Subject: Gearbox to share two motors between a lift and an extension

Hello,

We are a student robotics club. Our competition robot has a vertical lift and a horizontal extension, both pulled by cords. The rules leave us two motors for them: 12 V, 555 size, 5800 rpm, 0.144 N m and 9.2 A at stall. We need a power-sharing gearbox that gives either movement the power of both motors, or any mix of the two at once. We would take four a year, spares included.

In a match the lift raises 1.5 kg, at 1.4 m/s or faster. At the end it pulls up the whole robot, 14 kg, at 0.2 m/s or faster. The robot must then hang with the current off and sink no more than 5 mm. We can prepare the climb with the lift down and stopped. The extension should pull 60 N for a moment. The lift has two rails and the extension one. Each rail has a 1 mm cord out and another back, with 0.6 m of travel.

The gearbox must fit within 215 mm wide, 180 mm deep and 160 mm high, and weigh less than 2.3 kg. At the front right our frame has an upright 8 mm wide, with two M4 holes 48 mm apart, one above the other. A flat shelf lies 179.5 mm to the left and 33 mm below the lower hole. Its two M4 holes are 52 and 65 mm behind the upright's face.

The battery is 12 V behind a 20 A fuse. Our controller measures motor current and has 6 V servo outputs. Everything runs indoors, at up to 40 °C inside the robot. Students must be able to take the gearbox apart with hand tools.

We hope to pay about 900 euros each. We understand that you have the usual small-batch shop, with sheet metal, welding, machining, gear cutting and several kinds of printing, and outside suppliers for castings, mouldings, heat treatment, coatings and catalogue parts.

Regards,
The club's build lead

## Design

## What the cords ask of two small motors

I start at the spool. A 32 mm core with 1 mm cord winds at a radius of 16.5 mm, or 104 mm a turn. The hanging robot then asks 140 N x 16.5 mm = 2.3 N m, the match load 0.24 N m and the extension 1.0 N m. I assume 85 % efficiency from motor to cord.

One motor per movement fails. Even at the 20.6:1 reduction chosen below, a single motor would need 2.3 / (20.6 x 0.85) = 0.13 N m for the climb. That is over 90 % of stall, so it would barely move.

A single lift speed fails too. At 5.07:1, which suits the match, the climb asks 0.27 N m of each motor, nearly twice its stall torque. At 20.6:1 the unloaded cord runs at only 0.49 m/s.

## Sharing power through two differentials

A clutch could lend the second motor to the lift, but it could not give a mix. I use two bevel differentials side by side, whose carriers are the outputs. A belt makes their upper half shafts turn alike, and a pair of 60-tooth gears makes the lower ones turn opposite ways. One motor drives the upper pair and the other the lower pair. Motors turning alike drive the lift, opposed motors drive the extension, and anything between is a mix.

Each motor has a 12-tooth pinion and an 80-tooth pulley. These pulleys are 52 mm across their flanges, but the differentials stand only 48.2 mm apart, so the two cannot lie at one height. One goes above the differentials and one below. This sets the layout: four plates with bays of 35, 45 and 35 mm.

## Two lift speeds on one sliding shaft

In high gear a 50:38 belt turns a loose 48-tooth gear on the layshaft. It drives the lift's 48 through a sliding 48. In low gear a 27:50 belt turns the layshaft itself. Its own 48 drives the sliding 48, and a 36 beside that drives the lift's 60. Both pairs on the lift shaft add up to 96 teeth, so one centre distance of 38.4 mm serves both.

A dog clutch could shift on the move, but the brief lets us shift at rest, and sliding gears need no dog rings. The shaft slides 12 mm, with 0.8 mm of neutral so that the two ratios never engage together. The tooth ends that meet are pointed, and turn each other into line while the motors creep.

A standard 2 N m servo lifts the shaft on an arm of 28.6 mm. That gives 70 N at stall against a return spring of about 8.5 N.

## Holding the robot without current

Holding by motor would take up to 0.056 N m from each, 39 % of stall, and would end when the current goes. A self-locking worm at 45 % efficiency would, at the same total reduction, raise the climb to 0.146 N m a motor, just above stall. So a sprung pawl drops into the lift shaft's 60-tooth gear. It carries 2.3 N m / 24 mm = 96 N at the pitch circle.

The pawl must act on the lift shaft itself. Without current the shift spring can take the sliding gears out of low gear, so a lock further upstream could let go. A 0.12 N m servo holds the pawl off during ordinary lifting. The hoisting cords must wind on counter-clockwise, seen from above, because the pawl holds one way only.

## Belts, teeth and shafts at their limits

The motor belts carry 0.144 N m / 3.82 mm = 38 N at stall and 17 N in the climb. Handbooks give 2 mm pitch about 26 N at 6 mm width, enough for the climb but not for a stall, nor for the extension's 60 N pull, which asks about 30 N. So these belts must become wider before release. An idler on one motor screw keeps six pinion teeth in mesh. Behind that reduction I use 3 mm pitch, taken as good for 120 N at 6 mm width. The belt maker must confirm this, preload included. The low gear belt would see 149 N with both motors stalled. The controller therefore holds each to 7 A in low gear, which gives 113 N. The extension belt needs 86 N for the 60 N pull. A stall could load it to 126 N, 5 % over, until the controller cuts the motors. So it must also hold each to 8.7 A here, which gives 119 N.

At 7 A the lift shaft gets about 3.8 N m, or 160 N on the low gear's teeth. Counting only the 2.6 mm where both teeth have full width, the root sees about 200 MPa. That calls for 7075-T6, as 6061-T6 would yield near 240.

Under the hanging robot, each lift spool's 70 N bends the 7 mm hexagon shaft between bearings 38 mm apart. That is at most 0.66 N m on 34 mm³, or 19 MPa. The full 3.8 N m of torque on one side would add about 61 MPa of shear.

## What to print and what to cut, at four a year

No mould pays at this volume, and the price rules out machining every drum and pulley from solid. Spools, most pulleys, differential drums and spacers are printed in PLA. The drums' joints, necks and bearing seats are then turned, because a print alone does not hold a bearing true. The two motor-driven pulleys get pressed-in aluminium hexagon bushes 14 mm across flats. At equal length these load the plastic at a quarter of a 7 mm hexagon's pressure.

The plates are milled from 3 mm 6061-T6 with lightening windows. The spur gears are turned, hobbed and hard anodised. The pawl is milled from 42CrMo4 and hardened. In each outer bay two standoffs have turned pilots in reamed holes, and in the middle bay three, so that the bearings line up from plate to plate.

Plain shafting, bearings, bevel gears, belts and plain standoffs are bought. The fixed-centre belts have stock lengths, and centres and track diameters make each path 0.4 to 0.6 mm longer, so they need no tensioners.

## Leads

Six leads end in a holder at the rear, which clamps their keyed plugs. Five of them pass through grommets. The holder is ASA, as it stands beside a warm motor. The motor leads also unplug at the encoder caps.

## Building outward from the second plate

The second plate first takes its bearings, standoffs, lower motor and shifter. Shafts, differentials and gears then stand on it, and the third plate closes the middle bay. The top and bottom bays follow, each closed by its own plate. Fixed-centre belts are looped round both pulleys aside, and the set goes on together. The outer bays open again by their plate screws. Pressed bearings stay in their seats.

## Check against the brief

- **Sharing:** met, in any mix.
- **Match lift:** 1.59 m/s with 1.5 kg against 1.4, calculated from a straight motor curve. Met on paper, to be tested.
- **Climb:** 0.26 m/s with 14 kg against 0.2, at about 4.2 A a motor. Met on paper, to be tested.
- **Hanging without current:** one tooth is 1.7 mm of cord, and with seating I estimate 2 mm of the 5 allowed. To be tested.
- **Extension:** 70 N at 8.7 A a motor against 60 N, with the cord in one layer and the lift down or resting on its pawl. Met on paper once the motor belts are wider.
- **Cord travel:** seven turns in a 7 mm groove take 0.73 m against 0.6. Met if the cord lies side by side. If it piles up to the flange, the robot asks 3.3 N m, still below 3.8, but the extension's pull falls to 49 N, short of its 60. The winding is to be tested, and if it piles up, the spools need a helical groove.
- **Size:** 191 x 160 x 142 mm over spool, plugs and screw heads, within 215 x 180 x 160. Met.
- **Mass:** 2.04 kg estimated against 2.3. Met on paper, to be weighed.
- **Frame:** two blocks and a pad meet the given holes. Met, provided the shelf ends within 35 mm to the right of its holes, as two shaft ends reach 10 mm below its face. Please measure this.
- **Supply:** met only if the controller cuts a stall. Both motors stalled draw 18.4 A, and with both servos stalled as well it is about 20 A, the fuse's rating. The robot's other motors come on top, and I need their current from you.
- **40 °C:** the grip of bearings in PLA, and the creep of loaded spools and pulleys, are to be tested warm. What fails must be printed in ASA.
- **Hand tools:** met for all screwed joints. Pressed bearings, bushes and the shift shaft's shoe stay together.
- **Price:** not costed yet; the sum against your 900 euros is due before release. Printed drums and pulleys, stock belts and bought shafting serve it.

The pawl protects only if its servo has swung clear before the climb; otherwise a loss of current drops the robot. So your controller tests the pawl before every climb, in low gear, with the robot still on the ground and the lift clear of both ends of its travel. With the pawl held off, it turns the lift back at 2 A a motor, which shows that nothing else stops it. Then it swings the servo's arm clear and turns the lift back again. Only if the lift now stops within 5 mm of cord does it climb, and the arm stays clear. I release the gearbox for climbing only with this test programmed.

Some weak spots stay open. A robot that loses power while hanging must be lifted off by hand. Tell me whether your students can do this safely with 14 kg; if not, the lift needs a way to be wound down by hand. The pawl post's narrow shoulder is highly stressed under its screw, so that screw is tightened to 1.5 N m. This puts about 1.9 kN on 14.5 mm², or 130 MPa; 3 N m would reach 260 MPa, past yield. There are no seals.

design.py (build123d, millimetres) builds the pieces and their assembly, and ends with product, the parts list, where each made piece names the folder of its shop programs. Its other words: bodies: what moves as one, the first standing still; joins: how the copies of a body hold; joints: a tree, each at 0 in the pose drawn; stops: copies that meet at the end of a range; couples: gears, screws, belts and cables; followers: pushed along until they touch; springs: their two ends; cables: drawn only; order: each copy with the way it comes from, and how far; show: about six seconds of the product at work; stands: false if it is held, hung or bolted down; mounted: what a wall, door or bench holds; part_of: the larger machine; carries: the load of its use; yearly: how many are made in a year; spec: the ratings, loads, sizes and flows of such a product; drives: what moves each axis; tolerances: datums, sizes and fits that matter, by piece. Part 1 of 3:

FILE: design.py
"""Sliding-mesh differential gearbox: two motors shared between a two-speed lift and an extension."""
import math
from collections import defaultdict, namedtuple

from build123d import *


def polar(start, length, angle):
    """The point that lies length from start, at angle to +x."""
    return start[0] + length * math.cos(math.radians(angle)), start[1] + length * math.sin(math.radians(angle))


# ---------------------------------------------------------------- sizes

# Frame: four plates, three bays
PLATE_T = 3
STUB = 13
OUTER_BAY, MIDDLE_BAY = 35, 45
BOTTOM_Z = STUB
LOWER_Z = BOTTOM_Z + PLATE_T + OUTER_BAY
UPPER_Z = LOWER_Z + PLATE_T + MIDDLE_BAY
TOP_Z = UPPER_Z + PLATE_T + OUTER_BAY
LEFT, RIGHT, REAR, BOTTOM_REAR = -98, 93, 101, 57
LOBE_LEFT, LOBE_FRONT, LOBE_R = 50, -40, 6
TOP_INSET, TOP_STEP = 2, (22, 32)
CORNER_R = 2.5
RIM, RIB, WINDOW_R = 4, 4, 2.5
SOLID_LEFT = {"bottom": -88, "inner": -92, "top": -80}
CHAMFER, LEAD_IN = 0.3, 0.7
PILOT_D, PILOT_L, PILOT_PLAY = 6, 2.5, 0.03  # two or three standoffs of each bay enter reamed holes and set its plates to each other
PILOT_AF = 8  # these are turned from stock hexagon bar
POST_THREAD, POST_DRILL = 12, (3.3, 14.5)

# Screws
M2_CLEAR, M3_CLEAR, M4_CLEAR = 2.4, 3.4, 4.5
M3_SINK, M4_SINK = 6.8, 9
M3_BORE, M3_BORE_DEPTH, M4_BORE = 6, 3.3, 8.2
INSERT_M3, INSERT_M4 = (4, 5), (5, 8)  # heat-set
FORMING_D, FORMING_CLEAR, FORMING_PILOT, FORMING_HEAD = 2.5, 2.7, 2, 4.7  # thread-forming screws for plastics

# Shafts: 8 mm rounded hexagon, 7 across flats. The plain ones are standard shafting; the shift shaft has a journal, and is milled from round bar
HEX, SHAFT_AF, SHAFT_D, PRINTED_HEX = 7, 6.92, 8, 7.2
SHAFT_LEAD_IN = 0.8  # to enter the bearings
SPACER_D, SLEEVE_BORE = 11, 11.8
# Spacers go in as printed: each stack is 0.3 or more short of its room, and a clamp hub sets 0.2 of end play on the spool shafts and the layshaft
SPACERS = (2, 4, 5.5, 7, 8.6, 12, 15, 19, 24.4)
LAND_D, LAND = 10.5, 0.8  # on hubs, collar and large gears: it meets a bearing's inner ring only
BUSH_AF, BUSH_L, BUSH_TIGHT, BUSH_CHAMFER = 14, 8.5, 0.08, 1.2  # a metal hexagon in a blind pocket of each motor-driven pulley
BUSH_FLOOR_BORE = 8.4  # the shaft passes the floor of the input pulley's pocket
LIFT_SHAFT_L, EXTENSION_SHAFT_L, LAYSHAFT_L, SHIFT_SHAFT_L, HALF_SHAFT_L = 140, 102, 70, 79, 60.5
JOURNAL_D, JOURNAL_L, JOURNAL_COLLAR = 4.005, 4, (5.5, 0.5)  # k5

# Bearings: flanged, 4 wide, flush with the far face of a plate
BEARING_W, BEARING_FLANGE = 4, 1
BEARING_D, BEARING_FLANGE_D = 14, 15
NECK_D, NECK_BEARING_D, NECK_FLANGE_D, NECK_LAND_D = 25, 32, 34, 27
SHOE_BEARING_BORE, SHOE_BEARING_D = 4, 9
TIGHT, PLASTIC_TIGHT = 0.01, 0.03  # seats of outer rings in metal, N7; dowels in reamed plastic, shut in by the lid
SEAT_D, NECK_SEAT_D, SHOE_SEAT_D = (d - TIGHT for d in (BEARING_D, NECK_BEARING_D, SHOE_BEARING_D))
PLASTIC_SEAT_D, SEAT_CHAMFER = BEARING_D - 0.08, 0.2  # bored in PLA, which keeps 0.05 of this grip at 55 C

# Spur gears
MODULE, PRESSURE_ANGLE, FACE = 0.8, 20, 6
LARGE_TEETH, MIDDLE_TEETH, PINION_TEETH = 60, 48, 36
# Each gear, before it is hard anodised. Two large gears also mesh on the drums' wider centres, so the pinion gives the low gear its play
BACKLASH = {LARGE_TEETH: 0.03, MIDDLE_TEETH: 0.08, PINION_TEETH: 0.13}
TOOTH_CHAMFER = 0.4
POINT_DEPTH = 1.3  # a 90 degree vee along each gap points the tooth ends that slide into mesh
LARGE_BOSS, MIDDLE_BOSS = 5.4, 5
SET_SCREW_ANGLE = 30  # onto a flat of the shaft
SHIFT_NOSE_D, SHIFT_NOSE = 12, 2
SHIFT_PILOT_D, SHIFT_PILOT = 13, 1.5  # it centres the shift pinion
SHIFT_BOLT_R, SHIFT_BOLT_ANGLE = 9.25, 90
LOOSE_PILOT, LOOSE_BOLT_R = 2, 12

# Clamp hubs, collar and what is screwed to them
HUB_D, HUB_T, HUB_BOSS_D, HUB_BOSS = 26.5, 8, 13.5, 2
HUB_SLIT, HUB_HINGE = 1, 4.25
PINCH_X, PINCH_SEAT = 8.5, 6.5  # the head stands a little proud of the rim
HUB_BOLT_R, HUB_BOLT_ANGLE, HUB_FLOOR = 9.75, 75, 5
COLLAR_D, COLLAR_T = 15, 8
SPOOL_D, SPOOL_CORE, SPOOL_FLANGE, SPOOL_GROOVE = 47, 32, 3, 7
SPOOL_L = 3 * SPOOL_FLANGE + 2 * SPOOL_GROOVE
CORD_HOLE, CORD_HOLE_R, CORD_ANGLES = 3, 18.5, (-40, -20)
DISC_D, DISC_T, NOTCH_W, NOTCH_R, NOTCH_MOUTH = 32, 9, 8, 5.7, 14
DOG_H, DOG_R = 3.6, 11.5
SPOOL_PULLEY_RECESS = 1.5  # for its spacer

# Belts, 6 wide: 2 mm pitch from the motors, and 3 mm pitch, which bears 120 N, behind that reduction
Belt = namedtuple("Belt", "pitch over_tips groove_d groove_depth back")
Pulley = namedtuple("Pulley", "teeth belt flange_d oversize", defaults=[0])
GT2, GT3 = Belt(2, 0.254, 1.2, 0.75, 0.8), Belt(3, 0.381, 2, 1.2, 1.25)
BELT_W, TRACK, PULLEY_FLANGE, FLANGE_RIM = 6, 7, 1.5, 0.7
PULLEY_W = TRACK + 2 * PULLEY_FLANGE
# The 3 mm belts run on fixed centres. Centres and printed tracks make each path 0.4 to 0.6 longer than its belt: play takes 0.2, and the rest is preload
OVERSIZE = 0.1  # on the diameter
INPUT_PULLEY = Pulley(80, GT2, 52)
MOTOR_PINION = Pulley(12, GT2, 12)
DRUM_RING, LOOSE_PULLEY = Pulley(50, GT3, 49.6), Pulley(38, GT3, 38)
LOW_PULLEY, LAY_PULLEY = Pulley(27, GT3, 27.4, OVERSIZE), Pulley(50, GT3, 49.6, OVERSIZE)
EXTENSION_PULLEY, SPOOL_PULLEY = Pulley(32, GT3, 32), Pulley(24, GT3, 24.4)
LINK_PULLEY, LINK_TRACK = Pulley(27, GT3, 27.4), Pulley(27, GT3, 26.4)
LOOSE_BODY_D, LOOSE_RECESS = 35, 2
STEP_HUB_D, STEP_HUB, STEP_CAP = 24, 2, 2.4
LINK_PULLEY_W, LINK_FLANGE, LINK_SCREW_Z = 12.2, 1, 2.6
MOTOR_PINION_HUB, MOTOR_PINION_FLANGE = 6, 1
# An idler of three 623 bearings on one screw of each motor wraps the belt 187 degrees round the pinion: six teeth in mesh
IDLER_D, IDLER_BORE, IDLER_ROWS, IDLER_ANGLE = 10, 3, 3, 15
IDLER_POST_D, IDLER_POST_L, IDLER_POST_BORE, IDLER_LAND = 9, 5.5, 3.1, (5, 0.6)

# Differential drums
DRUM_D, DRUM_GAP = 46, 0.5
DRUM_FLOAT = 0.4  # the upper neck bearing's flange stands off its plate and takes up the drum's length
PLAIN_LID_D = 45
NECK_L, NECK_PILOT, CAP_D, CAP_T = 2.3, 1.5, 31, 1.7
NECK_SCREW_R, NECK_HOLE_DEPTH = 8.6, 6.8
KEY_W, KEY_R, KEY_H, KEY_PLAY = 5, 10.5, 3.6, 0.3  # three keys on a neck's pulley carry its torque
CAVITY_D, THRUST_FACE, SHIM = 30.5, 14.5, (8, 0.5)
SPIGOT_L, SPIGOT_BORE, SPIGOT_PLAY = 2, 25.6, 0.03  # it centres the lid in the cup
LID_SCREW_R, LID_SCREW_ANGLE, LID_DOWEL_ANGLE, DOWEL, DOWEL_PLAY = 18.8, 45, 22.5, (3, 8), 0.03
BEVEL_MODULE, SIDE_TEETH, SPIDER_TEETH, BEVEL_FACE = 1.25, 20, 12, 5
BEVEL_ADDENDUM, BEVEL_DEDENDUM, BEVEL_BACKLASH = 0.85, 1.2, 0.1
SIDE_BACK, SIDE_FRONT = 10, 3.2
PIN_D, PIN_L, PIN_PLAY, PIN_NOTCH = 4, 38, 0.06, 4.2

# Motors: 555 size, 13 pilot, two M3 at 25
MOTOR_D, MOTOR_L, ENCODER_D, ENCODER_L = 36, 55, 37, 12
MOTOR_PILOT, MOTOR_HOLES, MOTOR_CLEAR = 13, 25, 39
MOTOR_SET = 1  # each way in slots, to tension its belt
MOTOR_SHAFT_D, MOTOR_SHAFT_L, MOTOR_FLAT = 3.175, 20.5, 1.2
SOCKETS, SOCKET_FLOOR, SOCKET_TIGHT = {"Power plug": 3.3, "Encoder plug": -3.3}, 10, 0.04  # side by side in the encoder's cap
UPPER_SOCKET_ANGLE, LOWER_SOCKET_ANGLE = 160, 190

# Shifter: standard servo, 40 x 20, holes 48 x 10, 25-tooth spline
SHIFT_TRAVEL, SHIFT_OVERRUN = 12, 0.2
SERVO_X, SERVO_Y, SERVO_Z = -49, 56.5, 26.5
SERVO_L, SERVO_W, SERVO_OFFSET, SERVO_HOLES = 40, 20, 10, (48, 10)
SERVO_BELOW, SERVO_ABOVE, SERVO_EAR, SERVO_SPLINE = 26.5, 10.5, (54.5, 2.5), 15
HORN_FACE, HORN_T, HORN_HOLE = 16, 2.5, 24
LEVER_T, LEVER_W, LEVER_STRAIGHT, LEVER_NOSE, LEVER_DROOP, LEVER_SWING = 5, 13.2, 20, 21, 8, 25.5
SHOE_Z, SHOE_H, SHOE_D, SHOE_FLANGE = 29.5, 5.5, 12.5, (14.5, 1.5)
SHOE_FLAT_D, SHOE_CROWN, SHOE_RELIEF = 6, 0.8, (7, 0.5)
SPRING_D, SPRING_WIRE, SPRING_COILS, SPRING_FREE = 10, 0.7, 9, 37.5  # 4.4 N in high gear, 8.5 N at the stop
SPRING_POCKET_D, SPRING_POCKET = 10.8, 6  # in the shift gear: room for enough coils to last
MOUNT_X, MOUNT_POST = (-87, -27), 4
MOUNT_Y, MOUNT_LEDGE_Y, MOUNT_BEAM = (47, 64.5), 42.5, (-69, -37, 37.5, 40)
MOUNT_SCREWS = ((-62, 42), (-34, 55))

# Climb lock: a sprung pawl behind the lift's large gear holds the hanging robot without current, and a second servo lifts it off.
# The hoisting cords wind on counter-clockwise, seen from above; the pawl clicks over the teeth that way, and the load draws it in
PAWL_T, PAWL_BORE, PAWL_HUB_D, PAWL_BOSS, PAWL_FILLET, PAWL_BOSS_R = 5, 7.5, 11, (9.5, 1.9), 3.5, 0.5
PAWL_PLAY, PAWL_END_PLAY = 0.12, 0.3  # on its journal
NOSE_ANGLE, NOSE_DEPTH, NOSE_LAND = 79.8, 1.4, 0.4  # where it sits in the gear
NOSE_FACE, NOSE_BACK, NOSE_BACK_ANGLE = 5, 3.8, 35  # its face leans by the pressure angle
PAWL_LIFT, PAWL_DROP = 8, 7.2  # degrees: from its loaded seat to where it is held off, and from there into a gap at rest
TAIL_X, TAIL_L, TAIL_W, TAIL_NOTCH, TAIL_NOTCH_R = 1.5, 28, 4, 1.2, 1.6  # the notch seats the spring
PAWL_SPRING_D, PAWL_SPRING_WIRE, PAWL_SPRING_COILS, PAWL_SPRING_FREE = 3, 0.25, 12, 16
PAWL_SPRING_Y, PAWL_SPRING_POCKET = 57.3, (3.4, 7)
# Sub-micro servo, 20 x 8.5, holes at 24, 20-tooth spline
MICRO, MICRO_L, MICRO_W, MICRO_OFFSET, MICRO_HOLES = (-17.5, 73.5), 20, 8.5, 5.7, 24
MICRO_BELOW, MICRO_ABOVE, MICRO_TOWER, MICRO_EAR, MICRO_SPLINE = 13, 4, (7, 6), (27.5, 1), (3.9, 20, 8.7)
PAWL_HORN_L, PAWL_HORN_W, PAWL_HORN_T, PAWL_HORN_HUB, PAWL_HORN_FACE, PAWL_HORN_SWING = 15, 3.5, 1.5, (6, 3.2), 9.5, 30
BRACKET_H, BRACKET_W, BRACKET_ENDS, BRACKET_WALL, BRACKET_PLAY = 12, 9, (-19.2, 14.7), (2.2, 3.5), 0.2
BRACKET_PEG, PEG_MOUTH = (-18, PAWL_SPRING_Y), M3_CLEAR + 2 * LEAD_IN

# Mounting blocks and pad: M4 to the host's frame
BLOCK_W, BLOCK_L, BLOCK_H, BLOCK_BASE, BLOCK_LUG, BLOCK_BEVEL = 9.5, 26, 12, 5.5, 5, 2
BLOCK_HOLE_DROP, BLOCK_SCREW_INSET, BLOCK_SCREW_PITCH = 8, 5.5, 10
BLOCK_CORNER, BLOCK_SINK = 1, 4.8
BLOCK_GAP_R = 2.5  # left by the end mill
PAD_X, PAD_W, PAD_FRONT, PAD_T = -92, 11, 7, 3
PAD_REAR, PAD_PEG, PAD_SCREW, PAD_SCREW_SUNK = 45, (PAD_X, 33), (PAD_X, 39.5), 0.2  # no head stands on the face that meets the host
HOST_HOLES = {"bottom": ((PAD_X, 12), (PAD_X, 25)), "top": ((-84, 38), (-92, 60), (-83, 60), (-92, 77))}

# Plug holder and cable ways: each plug passes the grommets, and is then clamped by its tail
HOLDER_AT, HOLDER, HOLDER_SCREWS = (-2.5, 96), (15, 10, 44.5), 7
PLUGS = {"Power plug": (10.2, 5.2, 13), "Encoder plug": (9.8, 4.5, 11), "Servo plug": (8, 2.8, 14)}
LEAD_D = {"Power plug": 3.4, "Encoder plug": 2.4, "Servo plug": 1.4}
PLUG_ROWS = (("Servo plug", 8.5), ("Servo plug", 11.4), ("Encoder plug", 19.1), ("Power plug", 25.5), ("Power plug", 32.2), ("Encoder plug", 40.9))
PLUG_GRIP, PLUG_PROUD, PLUG_PLAY = 4, 0.2, 0.2
COVER_T, COVER_SCREWS = 3, ((-1.5, 15), (-1.5, 36.8))
LOWER_WAY, UPPER_WAY, GROMMET = (-15, 78), (-7, 72.5), (12, 15, 18, 1.5)

# Axes
GEAR_CENTRES = MODULE * MIDDLE_TEETH
SHIFT_ANGLE, LAY_ANGLE, LOWER_MOTOR_ANGLE, UPPER_MOTOR_ANGLE = 136, 39.5, 83, 90
DRUM_CENTRES = MODULE * LARGE_TEETH + 0.2  # belt of 177
EXTENSION_CENTRES, MOTOR_CENTRES = 54.1, 49  # belts of 192 and 208
LIFT = (-50, 11)
SHIFT = polar(LIFT, GEAR_CENTRES, SHIFT_ANGLE)
LAY = polar(SHIFT, GEAR_CENTRES, LAY_ANGLE)
LIFT_DRUM = (16, 29)
EXTENSION_DRUM = polar(LIFT_DRUM, DRUM_CENTRES, 0)
EXTENSION = polar(EXTENSION_DRUM, EXTENSION_CENTRES, -90)
UPPER_MOTOR = polar(EXTENSION_DRUM, MOTOR_CENTRES, UPPER_MOTOR_ANGLE)
LOWER_MOTOR = polar(LIFT_DRUM, MOTOR_CENTRES, LOWER_MOTOR_ANGLE)
UPPER_MOTOR_TURN, LOWER_MOTOR_TURN = (angle + 180 - IDLER_ANGLE for angle in (UPPER_MOTOR_ANGLE, LOWER_MOTOR_ANGLE))
UPPER_IDLER = polar(UPPER_MOTOR, MOTOR_HOLES / 2, UPPER_MOTOR_TURN)
LOWER_IDLER = polar(LOWER_MOTOR, MOTOR_HOLES / 2, LOWER_MOTOR_TURN)

# Standoffs of the bottom, middle and top bay; those in FLUSH have countersunk screws, those in PILOTED have pilots
B1, B2, B3, B4, B5 = BOTTOM_POSTS = (PAD_X, 50), (-22, 24), (-15, 43), (42.5, 52), (84, 4)
REAR_POSTS = (88, 85), (-93, 77)  # they carry the inner plates' rear corners
M1, M2, M3, M4, M5, M6, M7, M8, M9 = MIDDLE_POSTS = (-83, 6), (-26.5, 42), (-16.5, 6), (-15, 93), (44, 5), (88.5, 12), (-41, 93), *REAR_POSTS
T1, T2, T3, T4, T5, T6, T7, T8, T9, T10 = TOP_POSTS = (-90.5, 23), (-72.5, 95), (-17, 50), (-10, 15), (-5, 86), (30, 52), (36, 8), (47, 95), (88, 95), (83, 4)
BLOCK_SCREWS = tuple((RIGHT - BLOCK_SCREW_INSET, LOBE_FRONT + (BLOCK_L + way * BLOCK_SCREW_PITCH) / 2) for way in (-1, 1))
FLUSH = (M1, T1, T7, MOUNT_SCREWS[1])
PAWL = M2  # this standoff is the pawl's pivot
PILOTED = (B1, B4, M8, M9, T2, T9, PAWL)
MICRO_OUTPUT = polar(MICRO, MICRO_OFFSET, 90)
MICRO_SCREWS = tuple(polar(MICRO, MICRO_HOLES / 2, angle) for angle in (-90, 90))
HOLDER_HOLES = tuple((HOLDER_AT[0] + way * HOLDER_SCREWS / 2, HOLDER_AT[1]) for way in (-1, 1))

# Heights
FLOOR_1, FLOOR_2, FLOOR_3 = (z + BEARING_W for z in (BOTTOM_Z, LOWER_Z, UPPER_Z - BEARING_FLANGE))
CEILING_2 = UPPER_Z - BEARING_FLANGE
DRUM_Z = (FLOOR_2 + CEILING_2) / 2
DRUM_HALF = CEILING_2 - DRUM_Z - DRUM_GAP
LID_FACE = SIDE_BACK + BEARING_FLANGE
HIGH_GEAR_Z = 72
# Gear change by sliding mesh, with the lift down or the robot's weight off the cords, and the motors creeping.
# The pointed tooth ends turn each other into line, whichever pair meets first; a neutral keeps the two ratios apart
NEUTRAL = 0.8
LOOSE_GEAR_Z = HIGH_GEAR_Z
SLOW_GEAR_Z = LOOSE_GEAR_Z + 2 * FACE + NEUTRAL
LOW_GEAR_Z = SLOW_GEAR_Z + FACE
LOOSE_Z = FLOOR_2 + 1
SHIFT_GEAR_Z = HIGH_GEAR_Z - HUB_T - SHIFT_NOSE
SPRING_Z = HIGH_GEAR_Z + FACE + SHIFT_PILOT - SPRING_POCKET
SPRING_L = CEILING_2 - SPRING_Z
SHOE_STOP_Z = SHOE_Z + SHOE_H + SHIFT_TRAVEL + SHIFT_OVERRUN
PAWL_JOURNAL_L = PAWL_T + PAWL_BOSS[1] + PAWL_END_PLAY
PAWL_Z, MICRO_Z = UPPER_Z - PAWL_JOURNAL_L, UPPER_Z - BRACKET_H
PAWL_SPRING_Z = PAWL_Z + PAWL_T / 2

# Timing: a quarter tooth off the line of centres, the teeth of both of the lift's gear pairs line up
LIFT_TURN = SHIFT_ANGLE % (360 / MIDDLE_TEETH) - 90 / MIDDLE_TEETH
LAY_TURN = (2 * LAY_ANGLE - LIFT_TURN - 180 / MIDDLE_TEETH) % (360 / MIDDLE_TEETH)
DRUM_TURN = 180 / LARGE_TEETH

UP = (Align.CENTER, Align.CENTER, Align.MIN)
DOWN = (Align.CENTER, Align.CENTER, Align.MAX)
CUT = Mode.SUBTRACT


# ---------------------------------------------------------------- sketches and features

def profile(*points):
    """A half section through the z axis, from (radius, z) points."""
    with BuildSketch(Plane.XZ) as sketch:
        with BuildLine():
            Polyline(*points, close=True)
        make_face()
    return sketch.sketch


def steps(*rounds, edge=CHAMFER):
    """The (radius, z) outline of (diameter, z from, z to) rounds, with their outer corners broken."""
    points = [(0, rounds[0][1])]
    for k, (d, z0, z1) in enumerate(rounds):
        r = d / 2
        below = k == 0 or rounds[k - 1][0] < d
        above = k == len(rounds) - 1 or rounds[k + 1][0] < d
        points += [(r - edge, z0), (r, z0 + edge)] if below and edge else [(r, z0)]
        points += [(r, z1 - edge), (r - edge, z1)] if above and edge else [(r, z1)]
    return points + [(0, rounds[-1][2])]


def hexagon(across_flats, z=0):
    with BuildSketch(Plane.XY.offset(z)) as sketch:
        RegularPolygon(across_flats / 2, 6, major_radius=False)
    return sketch.sketch


def hex_bore(across_flats, z0, z1):
    """A hexagon bore with a lead-in at each end."""
    extrude(hexagon(across_flats, z0), z1 - z0, mode=CUT)
    mouth = across_flats / 2 + LEAD_IN
    for z, way in ((z0, 1), (z1, -1)):
        revolve(profile((0, z), (mouth, z), (mouth - 1, z + way), (0, z + way)), Axis.Z, mode=CUT)


def hole(at, d, z0, z1):
    """A round hole along z."""
    with Locations((*at, min(z0, z1))):
        Cylinder(d / 2, abs(z1 - z0), align=UP, mode=CUT)


def countersink(at, d, clear, z, way):
    """A 90 degree countersink in the face at z that looks up (1) or down (-1)."""
    with Locations(Location((*at, z), (90 - 90 * way, 0, 0))):
        Cone(clear / 2, d / 2, (d - clear) / 2, align=DOWN, mode=CUT)


def radial_hole(d, z, angle, start=0):
    """A tapped hole from the bore outward."""
    with Locations(Rot(0, 0, angle) * Location((start, 0, z), (0, 90, 0))):
        Cylinder(d / 2, HUB_D / 2 + 1 - start, align=UP, mode=CUT)


def ring_of(radius, count, start=0):
    return [polar((0, 0), radius, start + 360 * k / count) for k in range(count)]


def half_tooth(radius, module, teeth, backlash):
    """Half the angle that an involute tooth fills at this radius, in degrees."""
    pitch, pressure = module * teeth / 2, math.radians(PRESSURE_ANGLE)
    here = math.acos(min(1, pitch * math.cos(pressure) / radius))
    return math.degrees((math.pi * module / 2 - backlash) / (2 * pitch) + math.tan(pressure) - pressure - math.tan(here) + here)


def tooth_gap(module, teeth, backlash, addendum, dedendum):
    """One gap between involute teeth, centred on +x."""
    pitch = module * teeth / 2
    radii = (pitch - dedendum * module, pitch - 0.1 * module, pitch + (addendum + 0.1) * module)
    left, right = ([polar((0, 0), r, way * (180 / teeth - half_tooth(r, module, teeth, backlash))) for r in radii] for way in (1, -1))
    with BuildSketch() as sketch:
        with BuildLine():
            ThreePointArc(*left)
            ThreePointArc(*right)
            Line(left[0], right[0])
            Polyline(left[2], (radii[2] + module / 2, 0), right[2])
        make_face()
    return sketch.sketch


def spur_teeth(teeth, z):
    """Cuts the gaps of a spur gear whose face begins at z; a tooth stands on +x."""
    gap = tooth_gap(MODULE, teeth, BACKLASH[teeth], 1, 1.25)
    with BuildSketch(Plane.XY.offset(z)) as gaps:
        with PolarLocations(0, teeth, 180 / teeth):
            add(gap)
    extrude(gaps.sketch, FACE, dir=(0, 0, 1), mode=CUT)


def tip_d(teeth):
    return MODULE * (teeth + 2)


def point_r(teeth):
    """Where the vee that points the teeth ends: as deep as the mating tips come."""
    return MODULE * (teeth / 2 - 1)


def point_teeth(teeth, z, way):
    """Points the tooth ends in the face at z that looks up (1) or down (-1)."""
    top = POINT_DEPTH + 0.1
    with BuildPart(mode=Mode.PRIVATE) as vee:
        with BuildSketch(Plane.YZ):
            Polygon((0, 0), (top, top), (-top, top), align=None)
        extrude(amount=3 * MODULE)
        revolve(profile((0, 0), (top, top), (0, top)).rotate(Axis.Z, 90), Axis.Z, 180)
    cutter = Location((point_r(teeth), 0, z - way * POINT_DEPTH), (90 - 90 * way, 0, 0)) * vee.part
    for first in (1, 3):
        with PolarLocations(0, teeth // 2, first * 180 / teeth):
            add(cutter, mode=CUT)


def tip_r(pulley):
    return pulley.teeth * pulley.belt.pitch / (2 * math.pi) - pulley.belt.over_tips + pulley.oversize / 2


def track(pulley, z):
    """The (radius, z) outline of a pulley from z up: flange, toothed track, flange."""
    tip, rim = tip_r(pulley), pulley.flange_d / 2
    low, high = z + PULLEY_FLANGE, z + PULLEY_FLANGE + TRACK
    return [(rim, z), (rim, z + FLANGE_RIM), (tip, low), (tip, high), (rim, z + PULLEY_W - FLANGE_RIM), (rim, z + PULLEY_W)]


def belt_grooves(pulley, z, width=TRACK):
    """Cuts the grooves of a toothed track that begins at z."""
    with BuildSketch(Plane.XY.offset(z)) as grooves:
        with PolarLocations(tip_r(pulley) - pulley.belt.groove_depth + pulley.belt.groove_d / 2, pulley.teeth, 180 / pulley.teeth):
            Circle(pulley.belt.groove_d / 2)
    extrude(grooves.sketch, width, mode=CUT)


# ---------------------------------------------------------------- plates

def lobed(rear):
    return [(LEFT, 0), (LOBE_LEFT, 0), (LOBE_LEFT, LOBE_FRONT), (RIGHT, LOBE_FRONT), (RIGHT, rear), (LEFT, rear)]


def motor_slots(at, angle, turn):
    """(centre, width, direction) for a motor's pilot and screws."""
    return [(at, MOTOR_PILOT + 0.1, angle), *((polar(at, way * MOTOR_HOLES / 2, turn), M3_CLEAR, angle) for way in (-1, 1))]


def m4_holes(*points):
    return [(at, PILOT_D if at in PILOTED else M4_CLEAR) for at in points]


def inner_ribs(way):
    """The ribs that both inner plates have."""
    return [(M1, SHIFT, LIFT, M2, LAY, SHIFT, M9), (LIFT, LAY, M7), (LAY, (LEFT, REAR)), (LAY, way, M4), (M3, LIFT_DRUM, M5, EXTENSION_DRUM, M6),
            (M2, LIFT_DRUM, LOWER_MOTOR, UPPER_MOTOR, EXTENSION_DRUM, LIFT_DRUM), (M2, way, LOWER_MOTOR), (EXTENSION_DRUM, EXTENSION, BLOCK_SCREWS[1]),
            (EXTENSION, M6), (EXTENSION_DRUM, (RIGHT, 60), UPPER_MOTOR, (RIGHT, REAR)), (UPPER_MOTOR, M8)]


# Each plate: outline, bearing seats and other bores, slots, screw and pilot holes, threads, countersinks by face, ribs
PLATES = {
    "bottom": dict(
        outline=lobed(BOTTOM_REAR), left=SOLID_LEFT["bottom"],
        seats=[(at, SEAT_D) for at in (LIFT, LIFT_DRUM, EXTENSION_DRUM, EXTENSION)], bores=[], slots=[],
        holes=[*m4_holes(*BOTTOM_POSTS, *HOST_HOLES["bottom"]), (PAD_PEG, M3_CLEAR)], taps=[(PAD_SCREW, 3)], sinks=[],
        ribs=[(B1, LIFT, B2, LIFT_DRUM, B4, EXTENSION_DRUM, (RIGHT, BOTTOM_REAR)), ((-10, 0), B2, B3, LIFT_DRUM, EXTENSION_DRUM, B5, EXTENSION, (RIGHT, LOBE_FRONT)),
              (LIFT, (LIFT[0], BOTTOM_REAR), B2), (LIFT_DRUM, (LOBE_LEFT, 0), EXTENSION_DRUM), (LIFT_DRUM, (0, 0)), ((LOBE_LEFT, 0), B5),
              (EXTENSION_DRUM, EXTENSION)]),
    "lower": dict(
        outline=lobed(REAR), left=SOLID_LEFT["inner"],
        seats=[*((at, SEAT_D) for at in (LIFT, SHIFT, LAY, EXTENSION)), (LIFT_DRUM, NECK_SEAT_D), (EXTENSION_DRUM, NECK_SEAT_D)],
        bores=[(UPPER_MOTOR, MOTOR_CLEAR), (LOWER_WAY, GROMMET[1])], slots=motor_slots(LOWER_MOTOR, LOWER_MOTOR_ANGLE, LOWER_MOTOR_TURN),
        holes=[*m4_holes(*BOTTOM_POSTS, *MIDDLE_POSTS, *BLOCK_SCREWS, *MOUNT_SCREWS), *((at, M3_CLEAR) for at in HOLDER_HOLES)], taps=[],
        sinks=[(M1, -1), (MOUNT_SCREWS[1], 1), *((at, 1) for at in BLOCK_SCREWS)],
        ribs=[*inner_ribs(LOWER_WAY), (B1, SHIFT), (LIFT, B2, M3), (B2, LIFT_DRUM), (LIFT_DRUM, B4, UPPER_MOTOR), (LOWER_MOTOR, (LOWER_MOTOR[0], REAR))]),
    "upper": dict(
        outline=lobed(REAR), left=SOLID_LEFT["inner"],
        seats=[*((at, SEAT_D) for at in (LIFT, SHIFT, LAY, EXTENSION)), (LIFT_DRUM, NECK_SEAT_D), (EXTENSION_DRUM, NECK_SEAT_D)],
        bores=[(LOWER_MOTOR, MOTOR_CLEAR), (UPPER_WAY, GROMMET[1])], slots=motor_slots(UPPER_MOTOR, UPPER_MOTOR_ANGLE, UPPER_MOTOR_TURN),
        holes=[*m4_holes(*MIDDLE_POSTS, *TOP_POSTS, *BLOCK_SCREWS), (BRACKET_PEG, M3_CLEAR)], taps=[(at, 2) for at in MICRO_SCREWS],
        sinks=[(M1, 1), (T1, -1), (T7, -1), *((at, 1) for at in BLOCK_SCREWS)], lead_ins=[BRACKET_PEG],
        ribs=[*inner_ribs(UPPER_WAY), (T1, SHIFT), (M2, T4), (UPPER_MOTOR, T8)]),
    "top": dict(
        outline=[(LEFT + TOP_INSET, 0), (RIGHT - TOP_INSET, 0), (RIGHT - TOP_INSET, TOP_STEP[0]), (RIGHT, TOP_STEP[1]), (RIGHT, REAR), (LEFT + TOP_INSET, REAR)],
        left=SOLID_LEFT["top"], seats=[(at, SEAT_D) for at in (LIFT, LIFT_DRUM, EXTENSION_DRUM)],
        bores=[(LOWER_MOTOR, MOTOR_CLEAR)], slots=[],  # the lower motor lifts out here
        holes=m4_holes(*TOP_POSTS, *HOST_HOLES["top"]), taps=[], sinks=[(T1, 1), (T7, 1)],
        ribs=[(HOST_HOLES["top"][0], LIFT, T3, T4, LIFT_DRUM, T7, EXTENSION_DRUM, T10), (HOST_HOLES["top"][0], T3, LIFT_DRUM, T6, EXTENSION_DRUM, (RIGHT, 55), T8, T6, T5, T3, T2),
              (LIFT_DRUM, EXTENSION_DRUM), (T3, T6, (RIGHT, 55)), (T5, T8), (T5, T2)]),
}


def plate_outline(plate):
    with BuildSketch() as sketch:
        Polygon(*plate["outline"], align=None)
        fillet([v for v in sketch.vertices() if abs(v.X - LOBE_LEFT) > 1], CORNER_R)
        if lobe := [v for v in sketch.vertices() if abs(v.X - LOBE_LEFT) < 1]:
            fillet(lobe, LOBE_R)
    return sketch.sketch


def plate_windows(plate):
    """Lightening windows: what rim, ribs and the lands round the holes leave, with round corners."""
    sunk = [at for at, _ in plate["sinks"]]
    taps = [(at, d) for at, d in plate["taps"] if at[0] > plate["left"]]
    with BuildSketch() as cores:
        Polygon(*plate["outline"], align=None)
        offset(amount=-RIM - WINDOW_R)
        with Locations((plate["left"] + WINDOW_R, 0)):
            Rectangle(REAR, 3 * REAR, align=(Align.MAX, Align.CENTER), mode=CUT)
        for at, d in plate["seats"] + plate["bores"] + plate["holes"] + taps + [(at, width + 2 * MOTOR_SET) for at, width, _ in plate["slots"]]:
            with Locations(at):
                Circle(d / 2 + RIM - 0.5 + (at in sunk) + WINDOW_R, mode=CUT)
        for chain in plate["ribs"]:
            for a, b in zip(chain, chain[1:]):
                with Locations(((a[0] + b[0]) / 2, (a[1] + b[1]) / 2)):
                    Rectangle(math.dist(a, b), RIB + 2 * WINDOW_R, math.degrees(math.atan2(b[1] - a[1], b[0] - a[0])), mode=CUT)
    return [Face(core.outer_wire().offset_2d(WINDOW_R)) for core in cores.faces() if core.area > 8]


def slot(at, width, angle):
    with BuildSketch() as sketch:
        with Locations(at):
            SlotCenterToCenter(2 * MOTOR_SET, width, rotation=angle)
    return sketch.sketch


def make_plate(plate):
    with BuildPart() as part:
        extrude(plate_outline(plate), PLATE_T, dir=(0, 0, 1))
        extrude(plate_windows(plate), PLATE_T, dir=(0, 0, 1), mode=CUT)
        with BuildSketch():
            for at, d in plate["seats"] + plate["bores"] + plate["holes"] + plate["taps"]:
                with Locations(at):
                    Circle(d / 2)
            for sizes in plate["slots"]:
                add(slot(*sizes))
        extrude(amount=PLATE_T, mode=CUT)
        for at, way in plate["sinks"]:
            countersink(at, M4_SINK, M4_CLEAR, PLATE_T * (way > 0), way)
        for at in plate.get("lead_ins", ()):
            countersink(at, PEG_MOUTH, M3_CLEAR, 0, -1)
    return part.part


def make_bottom_plate():
    return make_plate(PLATES["bottom"])


def make_lower_plate():
    return make_plate(PLATES["lower"])


def make_upper_plate():
    return make_plate(PLATES["upper"])


def make_top_plate():
    return make_plate(PLATES["top"])


def make_mounting_block():
    """Hangs under a plate from z = 0; its front right corner is the origin."""
    with BuildPart() as part:
        Box(BLOCK_W, BLOCK_L, BLOCK_H, align=(Align.MAX, Align.MIN, Align.MAX))
        chamfer(part.edges().filter_by(Axis.Y).group_by(Axis.Z)[0].sort_by(Axis.X)[0], BLOCK_BEVEL)
        chamfer(part.edges().filter_by(Axis.Z).group_by(Axis.X)[-1].sort_by(Axis.Y)[0], BLOCK_CORNER)
        with BuildSketch(Plane.YZ):
            with Locations((BLOCK_L / 2, -BLOCK_BASE)):
                RectangleRounded(BLOCK_L - 2 * BLOCK_LUG, BLOCK_H, BLOCK_GAP_R, align=(Align.CENTER, Align.MAX))
        extrude(amount=-BLOCK_W, mode=CUT)
        with BuildSketch(Plane.XZ):
            with Locations((-BLOCK_SCREW_INSET, -BLOCK_HOLE_DROP)):
                Circle(4 / 2)
        extrude(amount=-BLOCK_L, mode=CUT)
        with Locations(*(Location((-BLOCK_SCREW_INSET, y, -BLOCK_HOLE_DROP), (tilt, 0, 0)) for y, tilt in ((0, 90), (BLOCK_L, -90)))):
            Cone(3 / 2, BLOCK_SINK / 2, (BLOCK_SINK - 3) / 2, align=DOWN, mode=CUT)
        for x, y in BLOCK_SCREWS:
            hole((x - RIGHT, y - LOBE_FRONT), 4, 0, -BLOCK_H)
    return part.part


def make_mounting_pad():
    """Lies under the bottom plate; a peg keeps it from turning about its screw."""
    with BuildPart() as part:
        with BuildSketch():
            with Locations((0, PAD_FRONT)):
                RectangleRounded(PAD_W, PAD_REAR - PAD_FRONT, PAD_W / 2 - 1, align=(Align.CENTER, Align.MIN))
        extrude(amount=PAD_T)
        with Locations((0, PAD_PEG[1], PAD_T)):
            Cylinder(M3_CLEAR / 2 - 0.1, PLATE_T - 0.6, align=UP)
        chamfer(part.edges().sort_by(Axis.Z)[-1], CHAMFER)
        for _, y in HOST_HOLES["bottom"]:
            hole((0, y), M4_CLEAR, 0, PAD_T)
        hole((0, PAD_SCREW[1]), M3_CLEAR, 0, PAD_T)
        hole((0, PAD_SCREW[1]), M3_SINK, 0, PAD_SCREW_SUNK)
        countersink((0, PAD_SCREW[1]), M3_SINK, M3_CLEAR, PAD_SCREW_SUNK, -1)
    return part.part


def corner_d(across_flats):
    """Just over a hexagon's corners."""
    return across_flats / math.cos(math.radians(30)) + 0.1


def pilot_outline(length):
    pilot = PILOT_D - PILOT_PLAY
    return steps((pilot, -PILOT_L, 0), (corner_d(PILOT_AF), 0, length), (pilot, length, length + PILOT_L), edge=0.4)


def pawl_post_outline():
    """A pilot standoff whose upper end is turned down to a journal. The journal's shoulder bears the plate's screw, and keeps the pawl free."""
    plain, seat, r, corner = pilot_outline(MIDDLE_BAY), MIDDLE_BAY - PAWL_JOURNAL_L, (PAWL_BORE - PAWL_PLAY) / 2, corner_d(PILOT_AF) / 2
    return [*plain[:6], (corner, seat - SEAT_CHAMFER), (corner - SEAT_CHAMFER, seat), (r, seat), (r, MIDDLE_BAY), *plain[8:]]


def make_pilot_standoff(length, outline=None):
    with BuildPart() as part:
        revolve(profile(*outline or pilot_outline(length)), Axis.Z)
        extrude(hexagon(PILOT_AF, -PILOT_L), length + 2 * PILOT_L, mode=Mode.INTERSECT)
        for end, way in ((-PILOT_L, 1), (length + PILOT_L, -1)):
            hole((0, 0), 4, end, end + way * POST_THREAD)
            hole((0, 0), POST_DRILL[0], end, end + way * POST_DRILL[1])
    return part.part


def make_pilot_standoff_35():
    return make_pilot_standoff(OUTER_BAY)


def make_pilot_standoff_45():
    return make_pilot_standoff(MIDDLE_BAY)


def make_pawl_post():
    return make_pilot_standoff(MIDDLE_BAY, pawl_post_outline())


# ---------------------------------------------------------------- shafts, hubs and gears

def shaft_outline(length, journal=False):
    if journal:
        shoulder = JOURNAL_L + JOURNAL_COLLAR[1]
        return [(0, 0), (JOURNAL_D / 2 - CHAMFER, 0), (JOURNAL_D / 2, CHAMFER), (JOURNAL_D / 2, JOURNAL_L), (JOURNAL_COLLAR[0] / 2, JOURNAL_L),
                (JOURNAL_COLLAR[0] / 2, shoulder), *steps((SHAFT_D, shoulder, length), edge=SHAFT_LEAD_IN)[1:]]
    return steps((SHAFT_D, 0, length), edge=SHAFT_LEAD_IN)


def make_shaft(length, journal=False):
    with BuildPart() as part:
        revolve(profile(*shaft_outline(length, journal)), Axis.Z)
        extrude(hexagon(SHAFT_AF), length, mode=Mode.INTERSECT)
    return part.part


def make_lift_shaft():
    return make_shaft(LIFT_SHAFT_L)


def make_extension_shaft():
    return make_shaft(EXTENSION_SHAFT_L)


def make_layshaft():
    return make_shaft(LAYSHAFT_L)


def make_shift_shaft():
    return make_shaft(SHIFT_SHAFT_L, journal=True)


def make_half_shaft():
    return make_shaft(HALF_SHAFT_L)


HUB_ROUNDS = (LAND_D, -LAND, 0), (HUB_D, 0, HUB_T), (HUB_BOSS_D, HUB_T, HUB_T + HUB_BOSS)
HUB_BOLTS = ring_of(HUB_BOLT_R, 2, HUB_BOLT_ANGLE)
COLLAR_ROUNDS = (COLLAR_D, 0, COLLAR_T), (LAND_D, COLLAR_T, COLLAR_T + LAND)
BUSH_OUTLINE = steps((corner_d(BUSH_AF), 0, BUSH_L), edge=BUSH_CHAMFER)
IDLER_POST_ROUNDS = (IDLER_POST_D, 0, IDLER_POST_L - IDLER_LAND[1]), (IDLER_LAND[0], IDLER_POST_L - IDLER_LAND[1], IDLER_POST_L)


def make_clamp_hub():
    with BuildPart() as part:
        revolve(profile(*steps(*HUB_ROUNDS)), Axis.Z)
        hex_bore(HEX, -LAND, HUB_T + HUB_BOSS)
        for at in HUB_BOLTS:
            hole(at, 4, 0, HUB_T)
        with Locations((HUB_HINGE - HUB_D / 2, 0, -LAND)):
            Box(HUB_D, HUB_SLIT, LAND + HUB_T + HUB_BOSS, align=(Align.MIN, Align.CENTER, Align.MIN), mode=CUT)
        # Pinch screw: counterbore and clearance on one side of the slit, thread on the other
        for d, start in ((M3_BORE, PINCH_SEAT), (M3_CLEAR, 0), (3, -HUB_D / 2)):
            with Locations(Location((PINCH_X, -start, HUB_T / 2), (90, 0, 0))):
                Cylinder(d / 2, HUB_D, align=UP, mode=CUT)
    return part.part


def make_collar():
    with BuildPart() as part:
        revolve(profile(*steps(*COLLAR_ROUNDS)), Axis.Z)
        hex_bore(HEX, 0, COLLAR_T + LAND)
        radial_hole(4, COLLAR_T / 2, SET_SCREW_ANGLE)
    return part.part


def make_hexagon_bush():
    with BuildPart() as part:
        revolve(profile(*BUSH_OUTLINE), Axis.Z)
        extrude(hexagon(BUSH_AF), BUSH_L, mode=Mode.INTERSECT)
        hex_bore(HEX, 0, BUSH_L)
    return part.part


def make_idler_post():
    """Its foot bridges the slot of the motor's screw; its land carries the idler's inner rings."""
    with BuildPart() as part:
        revolve(profile(*steps(*IDLER_POST_ROUNDS, edge=SEAT_CHAMFER)), Axis.Z)
        hole((0, 0), IDLER_POST_BORE, 0, IDLER_POST_L)
    return part.part


LARGE_L = LARGE_BOSS + FACE + LAND
LARGE_ROUNDS = (HUB_D, 0, LARGE_BOSS), (tip_d(LARGE_TEETH), LARGE_BOSS, LARGE_BOSS + FACE), (LAND_D, LARGE_BOSS + FACE, LARGE_L)
MIDDLE_ROUNDS = (HUB_D, 0, MIDDLE_BOSS), (tip_d(MIDDLE_TEETH), MIDDLE_BOSS, MIDDLE_BOSS + FACE)
SHIFT_FACE = SHIFT_NOSE + HUB_T
SHIFT_L = SHIFT_FACE + FACE + SHIFT_PILOT
SHIFT_ROUNDS = ((SHIFT_NOSE_D, 0, SHIFT_NOSE), (HUB_D, SHIFT_NOSE, SHIFT_FACE), (tip_d(MIDDLE_TEETH), SHIFT_FACE, SHIFT_FACE + FACE),
                (SHIFT_PILOT_D - 0.04, SHIFT_FACE + FACE, SHIFT_L))
LOOSE_ROUNDS = (BEARING_D - 0.1, -LOOSE_PILOT, 0), (tip_d(MIDDLE_TEETH), 0, FACE)
SHIFT_BOLTS = ring_of(SHIFT_BOLT_R, 3, SHIFT_BOLT_ANGLE)
LOOSE_BOLTS = ring_of(LOOSE_BOLT_R, 3)


def make_bossed_gear(rounds, teeth, pointed):
    with BuildPart() as part:
        revolve(profile(*steps(*rounds, edge=TOOTH_CHAMFER)), Axis.Z)
        hex_bore(HEX, 0, rounds[-1][2])
        radial_hole(3, rounds[0][2] / 2, SET_SCREW_ANGLE)
        spur_teeth(teeth, rounds[1][1])
        point_teeth(teeth, *pointed)
    return part.part


def make_large_gear():
    return make_bossed_gear(LARGE_ROUNDS, LARGE_TEETH, pointed=(LARGE_BOSS, -1))


def make_middle_gear():
    return make_bossed_gear(MIDDLE_ROUNDS, MIDDLE_TEETH, pointed=(MIDDLE_BOSS + FACE, 1))


def make_shift_gear():
    """The spring stands in a pocket in its pilot."""
    with BuildPart() as part:
        revolve(profile(*steps(*SHIFT_ROUNDS, edge=TOOTH_CHAMFER)), Axis.Z)
        hole((0, 0), SPRING_POCKET_D, SHIFT_L - SPRING_POCKET, SHIFT_L)
        countersink((0, 0), SPRING_POCKET_D + 2 * CHAMFER, SPRING_POCKET_D - 1, SHIFT_L, 1)
        hex_bore(HEX, 0, SHIFT_L - SPRING_POCKET)
        radial_hole(3, SHIFT_NOSE + HUB_T / 2, SET_SCREW_ANGLE)
        for at in SHIFT_BOLTS:
            hole(at, M3_CLEAR, 0, SHIFT_FACE + FACE)
            hole(at, M3_BORE, 0, SHIFT_NOSE + M3_BORE_DEPTH)
        spur_teeth(MIDDLE_TEETH, SHIFT_FACE)
        point_teeth(MIDDLE_TEETH, SHIFT_FACE, -1)
        point_teeth(MIDDLE_TEETH, SHIFT_FACE + FACE, 1)
    return part.part


def make_shift_pinion():
    """A ring on the shift gear's pilot; the spring passes through its bore."""
    with BuildPart() as part:
        revolve(profile(*steps((tip_d(PINION_TEETH), 0, FACE), edge=TOOTH_CHAMFER)), Axis.Z)
        hole((0, 0), SHIFT_PILOT_D, 0, FACE)
        for z, way in ((0, -1), (FACE, 1)):
            countersink((0, 0), SHIFT_PILOT_D + 2 * CHAMFER, SHIFT_PILOT_D - 1, z, way)
        for at in SHIFT_BOLTS:
            hole(at, 3, 0, FACE)
        spur_teeth(PINION_TEETH, 0)
        point_teeth(PINION_TEETH, FACE, 1)
    return part.part


def make_loose_gear():
    """Screwed to the loose pulley; its bore takes the upper of their two bearings"""
    with BuildPart() as part:
        revolve(profile(*steps(*LOOSE_ROUNDS, edge=TOOTH_CHAMFER)), Axis.Z)
        hole((0, 0), SLEEVE_BORE, -LOOSE_PILOT, FACE)
        hole((0, 0), SEAT_D, FACE - BEARING_W, FACE)
        countersink((0, 0), SEAT_D + 2 * CHAMFER, SEAT_D - 1, FACE, 1)
        for at in LOOSE_BOLTS:
            hole(at, M3_CLEAR, 0, FACE)
            countersink(at, M3_SINK, M3_CLEAR, FACE, 1)
        spur_teeth(MIDDLE_TEETH, 0)
        point_teeth(MIDDLE_TEETH, FACE, 1)
    return part.part

def make_spacer(length):
    with BuildPart() as part:
        Cylinder(SPACER_D / 2, length, align=UP)
        hex_bore(PRINTED_HEX, 0, length)
    return part.part


def make_shift_stop():
    """It lands on the lower bearing in high gear. Slit at the rear, so that it springs onto the shift shaft"""
    length = SHIFT_GEAR_Z - FLOOR_2
    with BuildPart() as part:
        Cylinder(SPACER_D / 2, length, align=UP)
        extrude(hexagon(SHAFT_AF - 2 * PLASTIC_TIGHT), length, mode=CUT)
        with Locations(Rot(0, 0, 60)):
            Box(SPACER_D, HUB_SLIT, length, align=(Align.MIN, Align.CENTER, Align.MIN), mode=CUT)
    return part.part


# ---------------------------------------------------------------- spools and pulleys

def recess(d, depth):
    """Room for a hub's boss or land at z = 0, under a 45 degree roof."""
    r, deep = d / 2 + 0.15, depth + 0.2
    revolve(profile((0, 0), (r, 0), (r, deep), (3, deep + r - 3), (0, deep + r - 3)), Axis.Z, mode=CUT)


def hub_seat(height):
    """Recess for a clamp hub's boss at z = 0, hexagon bore, and two counterbored screw holes."""
    recess(HUB_BOSS_D, HUB_BOSS)
    hex_bore(PRINTED_HEX, 0, height)
    for at in HUB_BOLTS:
        hole(at, M4_CLEAR, 0, height)
        hole(at, M4_BORE, HUB_FLOOR, height)


def make_spool():
    """Two grooves of one diameter: one cord winds on as the other pays out. Each is tied through a pair of holes in a flange."""
    pitch = SPOOL_FLANGE + SPOOL_GROOVE
    with BuildPart() as part:
        Cylinder(SPOOL_CORE / 2, SPOOL_L, align=UP)
        with Locations(*((0, 0, k * pitch) for k in range(3))):
            Cylinder(SPOOL_D / 2, SPOOL_FLANGE, align=UP)
        hub_seat(SPOOL_L)
        for angle in CORD_ANGLES:
            hole(polar((0, 0), CORD_HOLE_R, angle), CORD_HOLE, 0, SPOOL_L)
    return part.part


def bush_seat(top):
    extrude(hexagon(BUSH_AF - BUSH_TIGHT, top), -BUSH_L, mode=CUT)


def make_input_pulley():
    """It goes on pocket down: its floor lies between bush and spacer, and keeps it off the coupling gears."""
    with BuildPart() as part:
        revolve(profile((0, 0), *track(INPUT_PULLEY, 0), (0, PULLEY_W)), Axis.Z)
        bush_seat(PULLEY_W)
        hole((0, 0), BUSH_FLOOR_BORE, 0, PULLEY_W)
        belt_grooves(INPUT_PULLEY, PULLEY_FLANGE)
    return part.part


STEP_L = STEP_HUB + PULLEY_W + TRACK + STEP_CAP


def make_step_pulley():
    """The upper motor's pulley, with the link belt's track on top."""
    shelf, tip, cap = STEP_HUB + PULLEY_W, tip_r(LINK_TRACK), LINK_TRACK.flange_d / 2
    with BuildPart() as part:
        revolve(profile((0, 0), (STEP_HUB_D / 2, 0), (STEP_HUB_D / 2, STEP_HUB), *track(INPUT_PULLEY, STEP_HUB), (tip, shelf), (tip, shelf + TRACK),
                        (cap, shelf + TRACK + FLANGE_RIM), (cap, STEP_L), (0, STEP_L)), Axis.Z)
        hex_bore(PRINTED_HEX, 0, STEP_L - BUSH_L)
        bush_seat(STEP_L)
        belt_grooves(INPUT_PULLEY, STEP_HUB + PULLEY_FLANGE)
        belt_grooves(LINK_TRACK, shelf)
    return part.part


def make_layshaft_pulley():
    top = PULLEY_W + LAND
    with BuildPart() as part:
        revolve(profile((0, 0), *track(LAY_PULLEY, 0), (LAND_D / 2, PULLEY_W), (LAND_D / 2, top), (0, top)), Axis.Z)
        hub_seat(top)
        belt_grooves(LAY_PULLEY, PULLEY_FLANGE)
    return part.part


LOOSE_L = LOOSE_GEAR_Z - LOOSE_Z


def make_loose_pulley():
    """Runs on the layshaft on bearings of its own."""
    shoulder = PULLEY_W + (LOOSE_PULLEY.flange_d - LOOSE_BODY_D) / 2
    with BuildPart() as part:
        revolve(profile((0, 0), *track(LOOSE_PULLEY, 0), (LOOSE_BODY_D / 2, shoulder), (LOOSE_BODY_D / 2, LOOSE_L), (0, LOOSE_L)), Axis.Z)
        hole((0, 0), PLASTIC_SEAT_D, 0, LOOSE_L)
        hole((0, 0), BEARING_FLANGE_D + 0.4, 0, LOOSE_RECESS)
        countersink((0, 0), PLASTIC_SEAT_D + 2 * SEAT_CHAMFER, PLASTIC_SEAT_D - 1, LOOSE_RECESS, -1)
        for at in LOOSE_BOLTS:
            hole(at, INSERT_M3[0], LOOSE_L - INSERT_M3[1] - 2, LOOSE_L)
        belt_grooves(LOOSE_PULLEY, PULLEY_FLANGE)
    return part.part


def make_drive_disc():
    """Screwed to a hub through two of its notches; the other two take the spool pulley's dogs. The notches flare toward the rim."""
    with BuildPart() as part:
        Cylinder(DISC_D / 2, DISC_T, align=UP)
        hex_bore(PRINTED_HEX, 0, DISC_T)
        recess(LAND_D, LAND)
        with BuildSketch(Plane.XY.offset(HUB_FLOOR)):
            with PolarLocations(NOTCH_R, 4, -HUB_BOLT_ANGLE):
                RectangleRounded(DISC_D / 2, NOTCH_W, 1.5, align=(Align.MIN, Align.CENTER))
            with PolarLocations(0, 4, -HUB_BOLT_ANGLE):
                Polygon((DOG_R - 1, NOTCH_W / 2), (DOG_R - 1, -NOTCH_W / 2), (DISC_D / 2, -NOTCH_MOUTH / 2), (DISC_D / 2, NOTCH_MOUTH / 2), align=None)
        extrude(amount=DISC_T, mode=CUT)
        for x, y in HUB_BOLTS:
            hole((x, -y), M4_CLEAR, 0, DISC_T)
    return part.part


def make_spool_pulley():
    with BuildPart() as part:
        revolve(profile((0, 0), *track(SPOOL_PULLEY, 0), (0, PULLEY_W)), Axis.Z)
        with BuildSketch():
            with PolarLocations(NOTCH_R + 0.2, 2, 90 - HUB_BOLT_ANGLE):
                RectangleRounded(DISC_D / 2, NOTCH_W - 0.2, 1.5, align=(Align.MIN, Align.CENTER))
            Circle(DOG_R, mode=Mode.INTERSECT)
        extrude(amount=-DOG_H)
        hex_bore(PRINTED_HEX, 0, PULLEY_W - SPOOL_PULLEY_RECESS)
        hole((0, 0), SPACER_D + 0.5, PULLEY_W - SPOOL_PULLEY_RECESS, PULLEY_W)
        belt_grooves(SPOOL_PULLEY, PULLEY_FLANGE)
    return part.part


# ---------------------------------------------------------------- differential drums

NECK_SCREWS = ring_of(NECK_SCREW_R, 3)
LID_SCREWS = ring_of(LID_SCREW_R, 4, LID_SCREW_ANGLE)
LID_DOWELS = ring_of(LID_SCREW_R, 2, LID_DOWEL_ANGLE)
CUP_HALF = DRUM_HALF - DRUM_FLOAT
LID_END, CUP_END = (half + DRUM_GAP + NECK_L for half in (DRUM_HALF, CUP_HALF))
SEAT_FLOOR = LID_FACE + BEARING_W - BEARING_FLANGE + 0.2
REGISTER_L, DOWEL_HOLE = SPIGOT_L + 0.5, DOWEL[1] / 2 + 2


def neck(end):
    """The (radius, z) outline of a drum's neck, with a land for the bearing's inner ring; z counts from the drum's middle."""
    land = end - NECK_L
    return [(NECK_LAND_D / 2, land - DRUM_GAP), (NECK_LAND_D / 2, land), (NECK_D / 2, land), (NECK_D / 2, end - CHAMFER), (NECK_D / 2 - CHAMFER, end), (0, end)]


def keys(z, more=0):
    """The three keys between a neck's screws."""
    with BuildSketch(Plane.XY.offset(z)) as sketch:
        with PolarLocations(0, len(NECK_SCREWS), 180 / len(NECK_SCREWS)):
            Rectangle(KEY_R + more, KEY_W + more, align=(Align.MIN, Align.CENTER))
    return sketch.sketch


def neck_bores(end):
    """Seat of the half shaft's bearing, whose flange lies on the flat inner face; the way through for its spacer; keyways and screw holes."""
    hole((0, 0), PLASTIC_SEAT_D, LID_FACE, SEAT_FLOOR)
    countersink((0, 0), PLASTIC_SEAT_D + 2 * SEAT_CHAMFER, PLASTIC_SEAT_D - 1, LID_FACE, -1)
    hole((0, 0), SLEEVE_BORE, LID_FACE, end)
    extrude(keys(end, KEY_PLAY), -KEY_H - 0.4, mode=CUT)
    for at in NECK_SCREWS:
        hole(at, FORMING_PILOT, end - NECK_HOLE_DEPTH, end)


def make_drum_cup():
    """The carrier."""
    r = DRUM_D / 2
    with BuildPart() as room:
        Cylinder(CAVITY_D / 2, 2 * LID_FACE)
        Box(2 * THRUST_FACE, 2 * THRUST_FACE, 2 * DRUM_D, mode=Mode.INTERSECT)
        for plane in (Plane.XZ, Plane.YZ):
            with BuildSketch(plane):
                with Locations((0, -LID_FACE)):
                    SlotCenterToCenter(2 * LID_FACE, PIN_D + 0.1, rotation=90)
            extrude(amount=PIN_L / 2 + 0.2, both=True)
    with BuildPart() as part:
        revolve(profile((0, -LID_FACE), (r - 0.5, -LID_FACE), (r, 0.5 - LID_FACE), (r, CUP_HALF - 0.8), (r - 0.8, CUP_HALF), *neck(CUP_END)), Axis.Z)
        add(room.part, mode=CUT)
        hole((0, 0), CAVITY_D, -LID_FACE, REGISTER_L - LID_FACE)
        neck_bores(CUP_END)
        for at in LID_SCREWS:
            hole(at, INSERT_M3[0], -LID_FACE, INSERT_M3[1] + 2 - LID_FACE)
        for at in LID_DOWELS:
            hole(at, DOWEL[0] - PLASTIC_TIGHT, -LID_FACE, DOWEL_HOLE - LID_FACE)
    return part.part


def spigot():
    """The (radius, z) outline of the ring on a lid's face that enters the cup."""
    r, nose = (CAVITY_D - SPIGOT_PLAY) / 2, LID_FACE - SPIGOT_L
    return [(0, LID_FACE), (SPIGOT_BORE / 2, LID_FACE), (SPIGOT_BORE / 2, nose), (r - 0.4, nose), (r, nose + 0.4), (r, LID_FACE)]


def lid_holes():
    """A lid is drawn neck up, and goes on neck down."""
    neck_bores(LID_END)
    for at in LID_SCREWS:
        hole(at, M3_CLEAR, LID_FACE, DRUM_HALF)
        countersink(at, M3_SINK, M3_CLEAR, DRUM_HALF, 1)
    for x, y in LID_DOWELS:
        hole((x, -y), DOWEL[0] + DOWEL_PLAY, LID_FACE, LID_FACE + DOWEL_HOLE)


def make_pulley_lid():
    with BuildPart() as part:
        revolve(profile(*spigot(), *track(DRUM_RING, LID_FACE), *neck(LID_END)), Axis.Z)
        lid_holes()
        belt_grooves(DRUM_RING, LID_FACE + PULLEY_FLANGE)
    return part.part


def make_plain_lid():
    with BuildPart() as part:
        revolve(profile(*spigot(), (PLAIN_LID_D / 2, LID_FACE), (PLAIN_LID_D / 2, DRUM_HALF), *neck(LID_END)), Axis.Z)
        lid_holes()
    return part.part


def neck_pilot():
    """The (radius, z) outline of what enters a neck bearing; z = 0 is the bearing's outer face."""
    r = NECK_D / 2 - 0.05
    return [(0, -NECK_PILOT), (r - CHAMFER, -NECK_PILOT), (r, CHAMFER - NECK_PILOT), (r, 0), (NECK_LAND_D / 2, 0), (NECK_LAND_D / 2, DRUM_GAP)]


KEY_END = NECK_L - BEARING_W - KEY_H


def neck_holes(top):
    hole((0, 0), SLEEVE_BORE, KEY_END, top)
    for at in NECK_SCREWS:
        hole(at, FORMING_CLEAR, -NECK_PILOT, top)
        countersink(at, FORMING_HEAD, FORMING_CLEAR, top, 1)


def make_neck_cap():
    top = DRUM_GAP + CAP_T
    with BuildPart() as part:
        revolve(profile(*neck_pilot(), (CAP_D / 2, DRUM_GAP), (CAP_D / 2, top), (0, top)), Axis.Z)
        neck_holes(top)
    return part.part
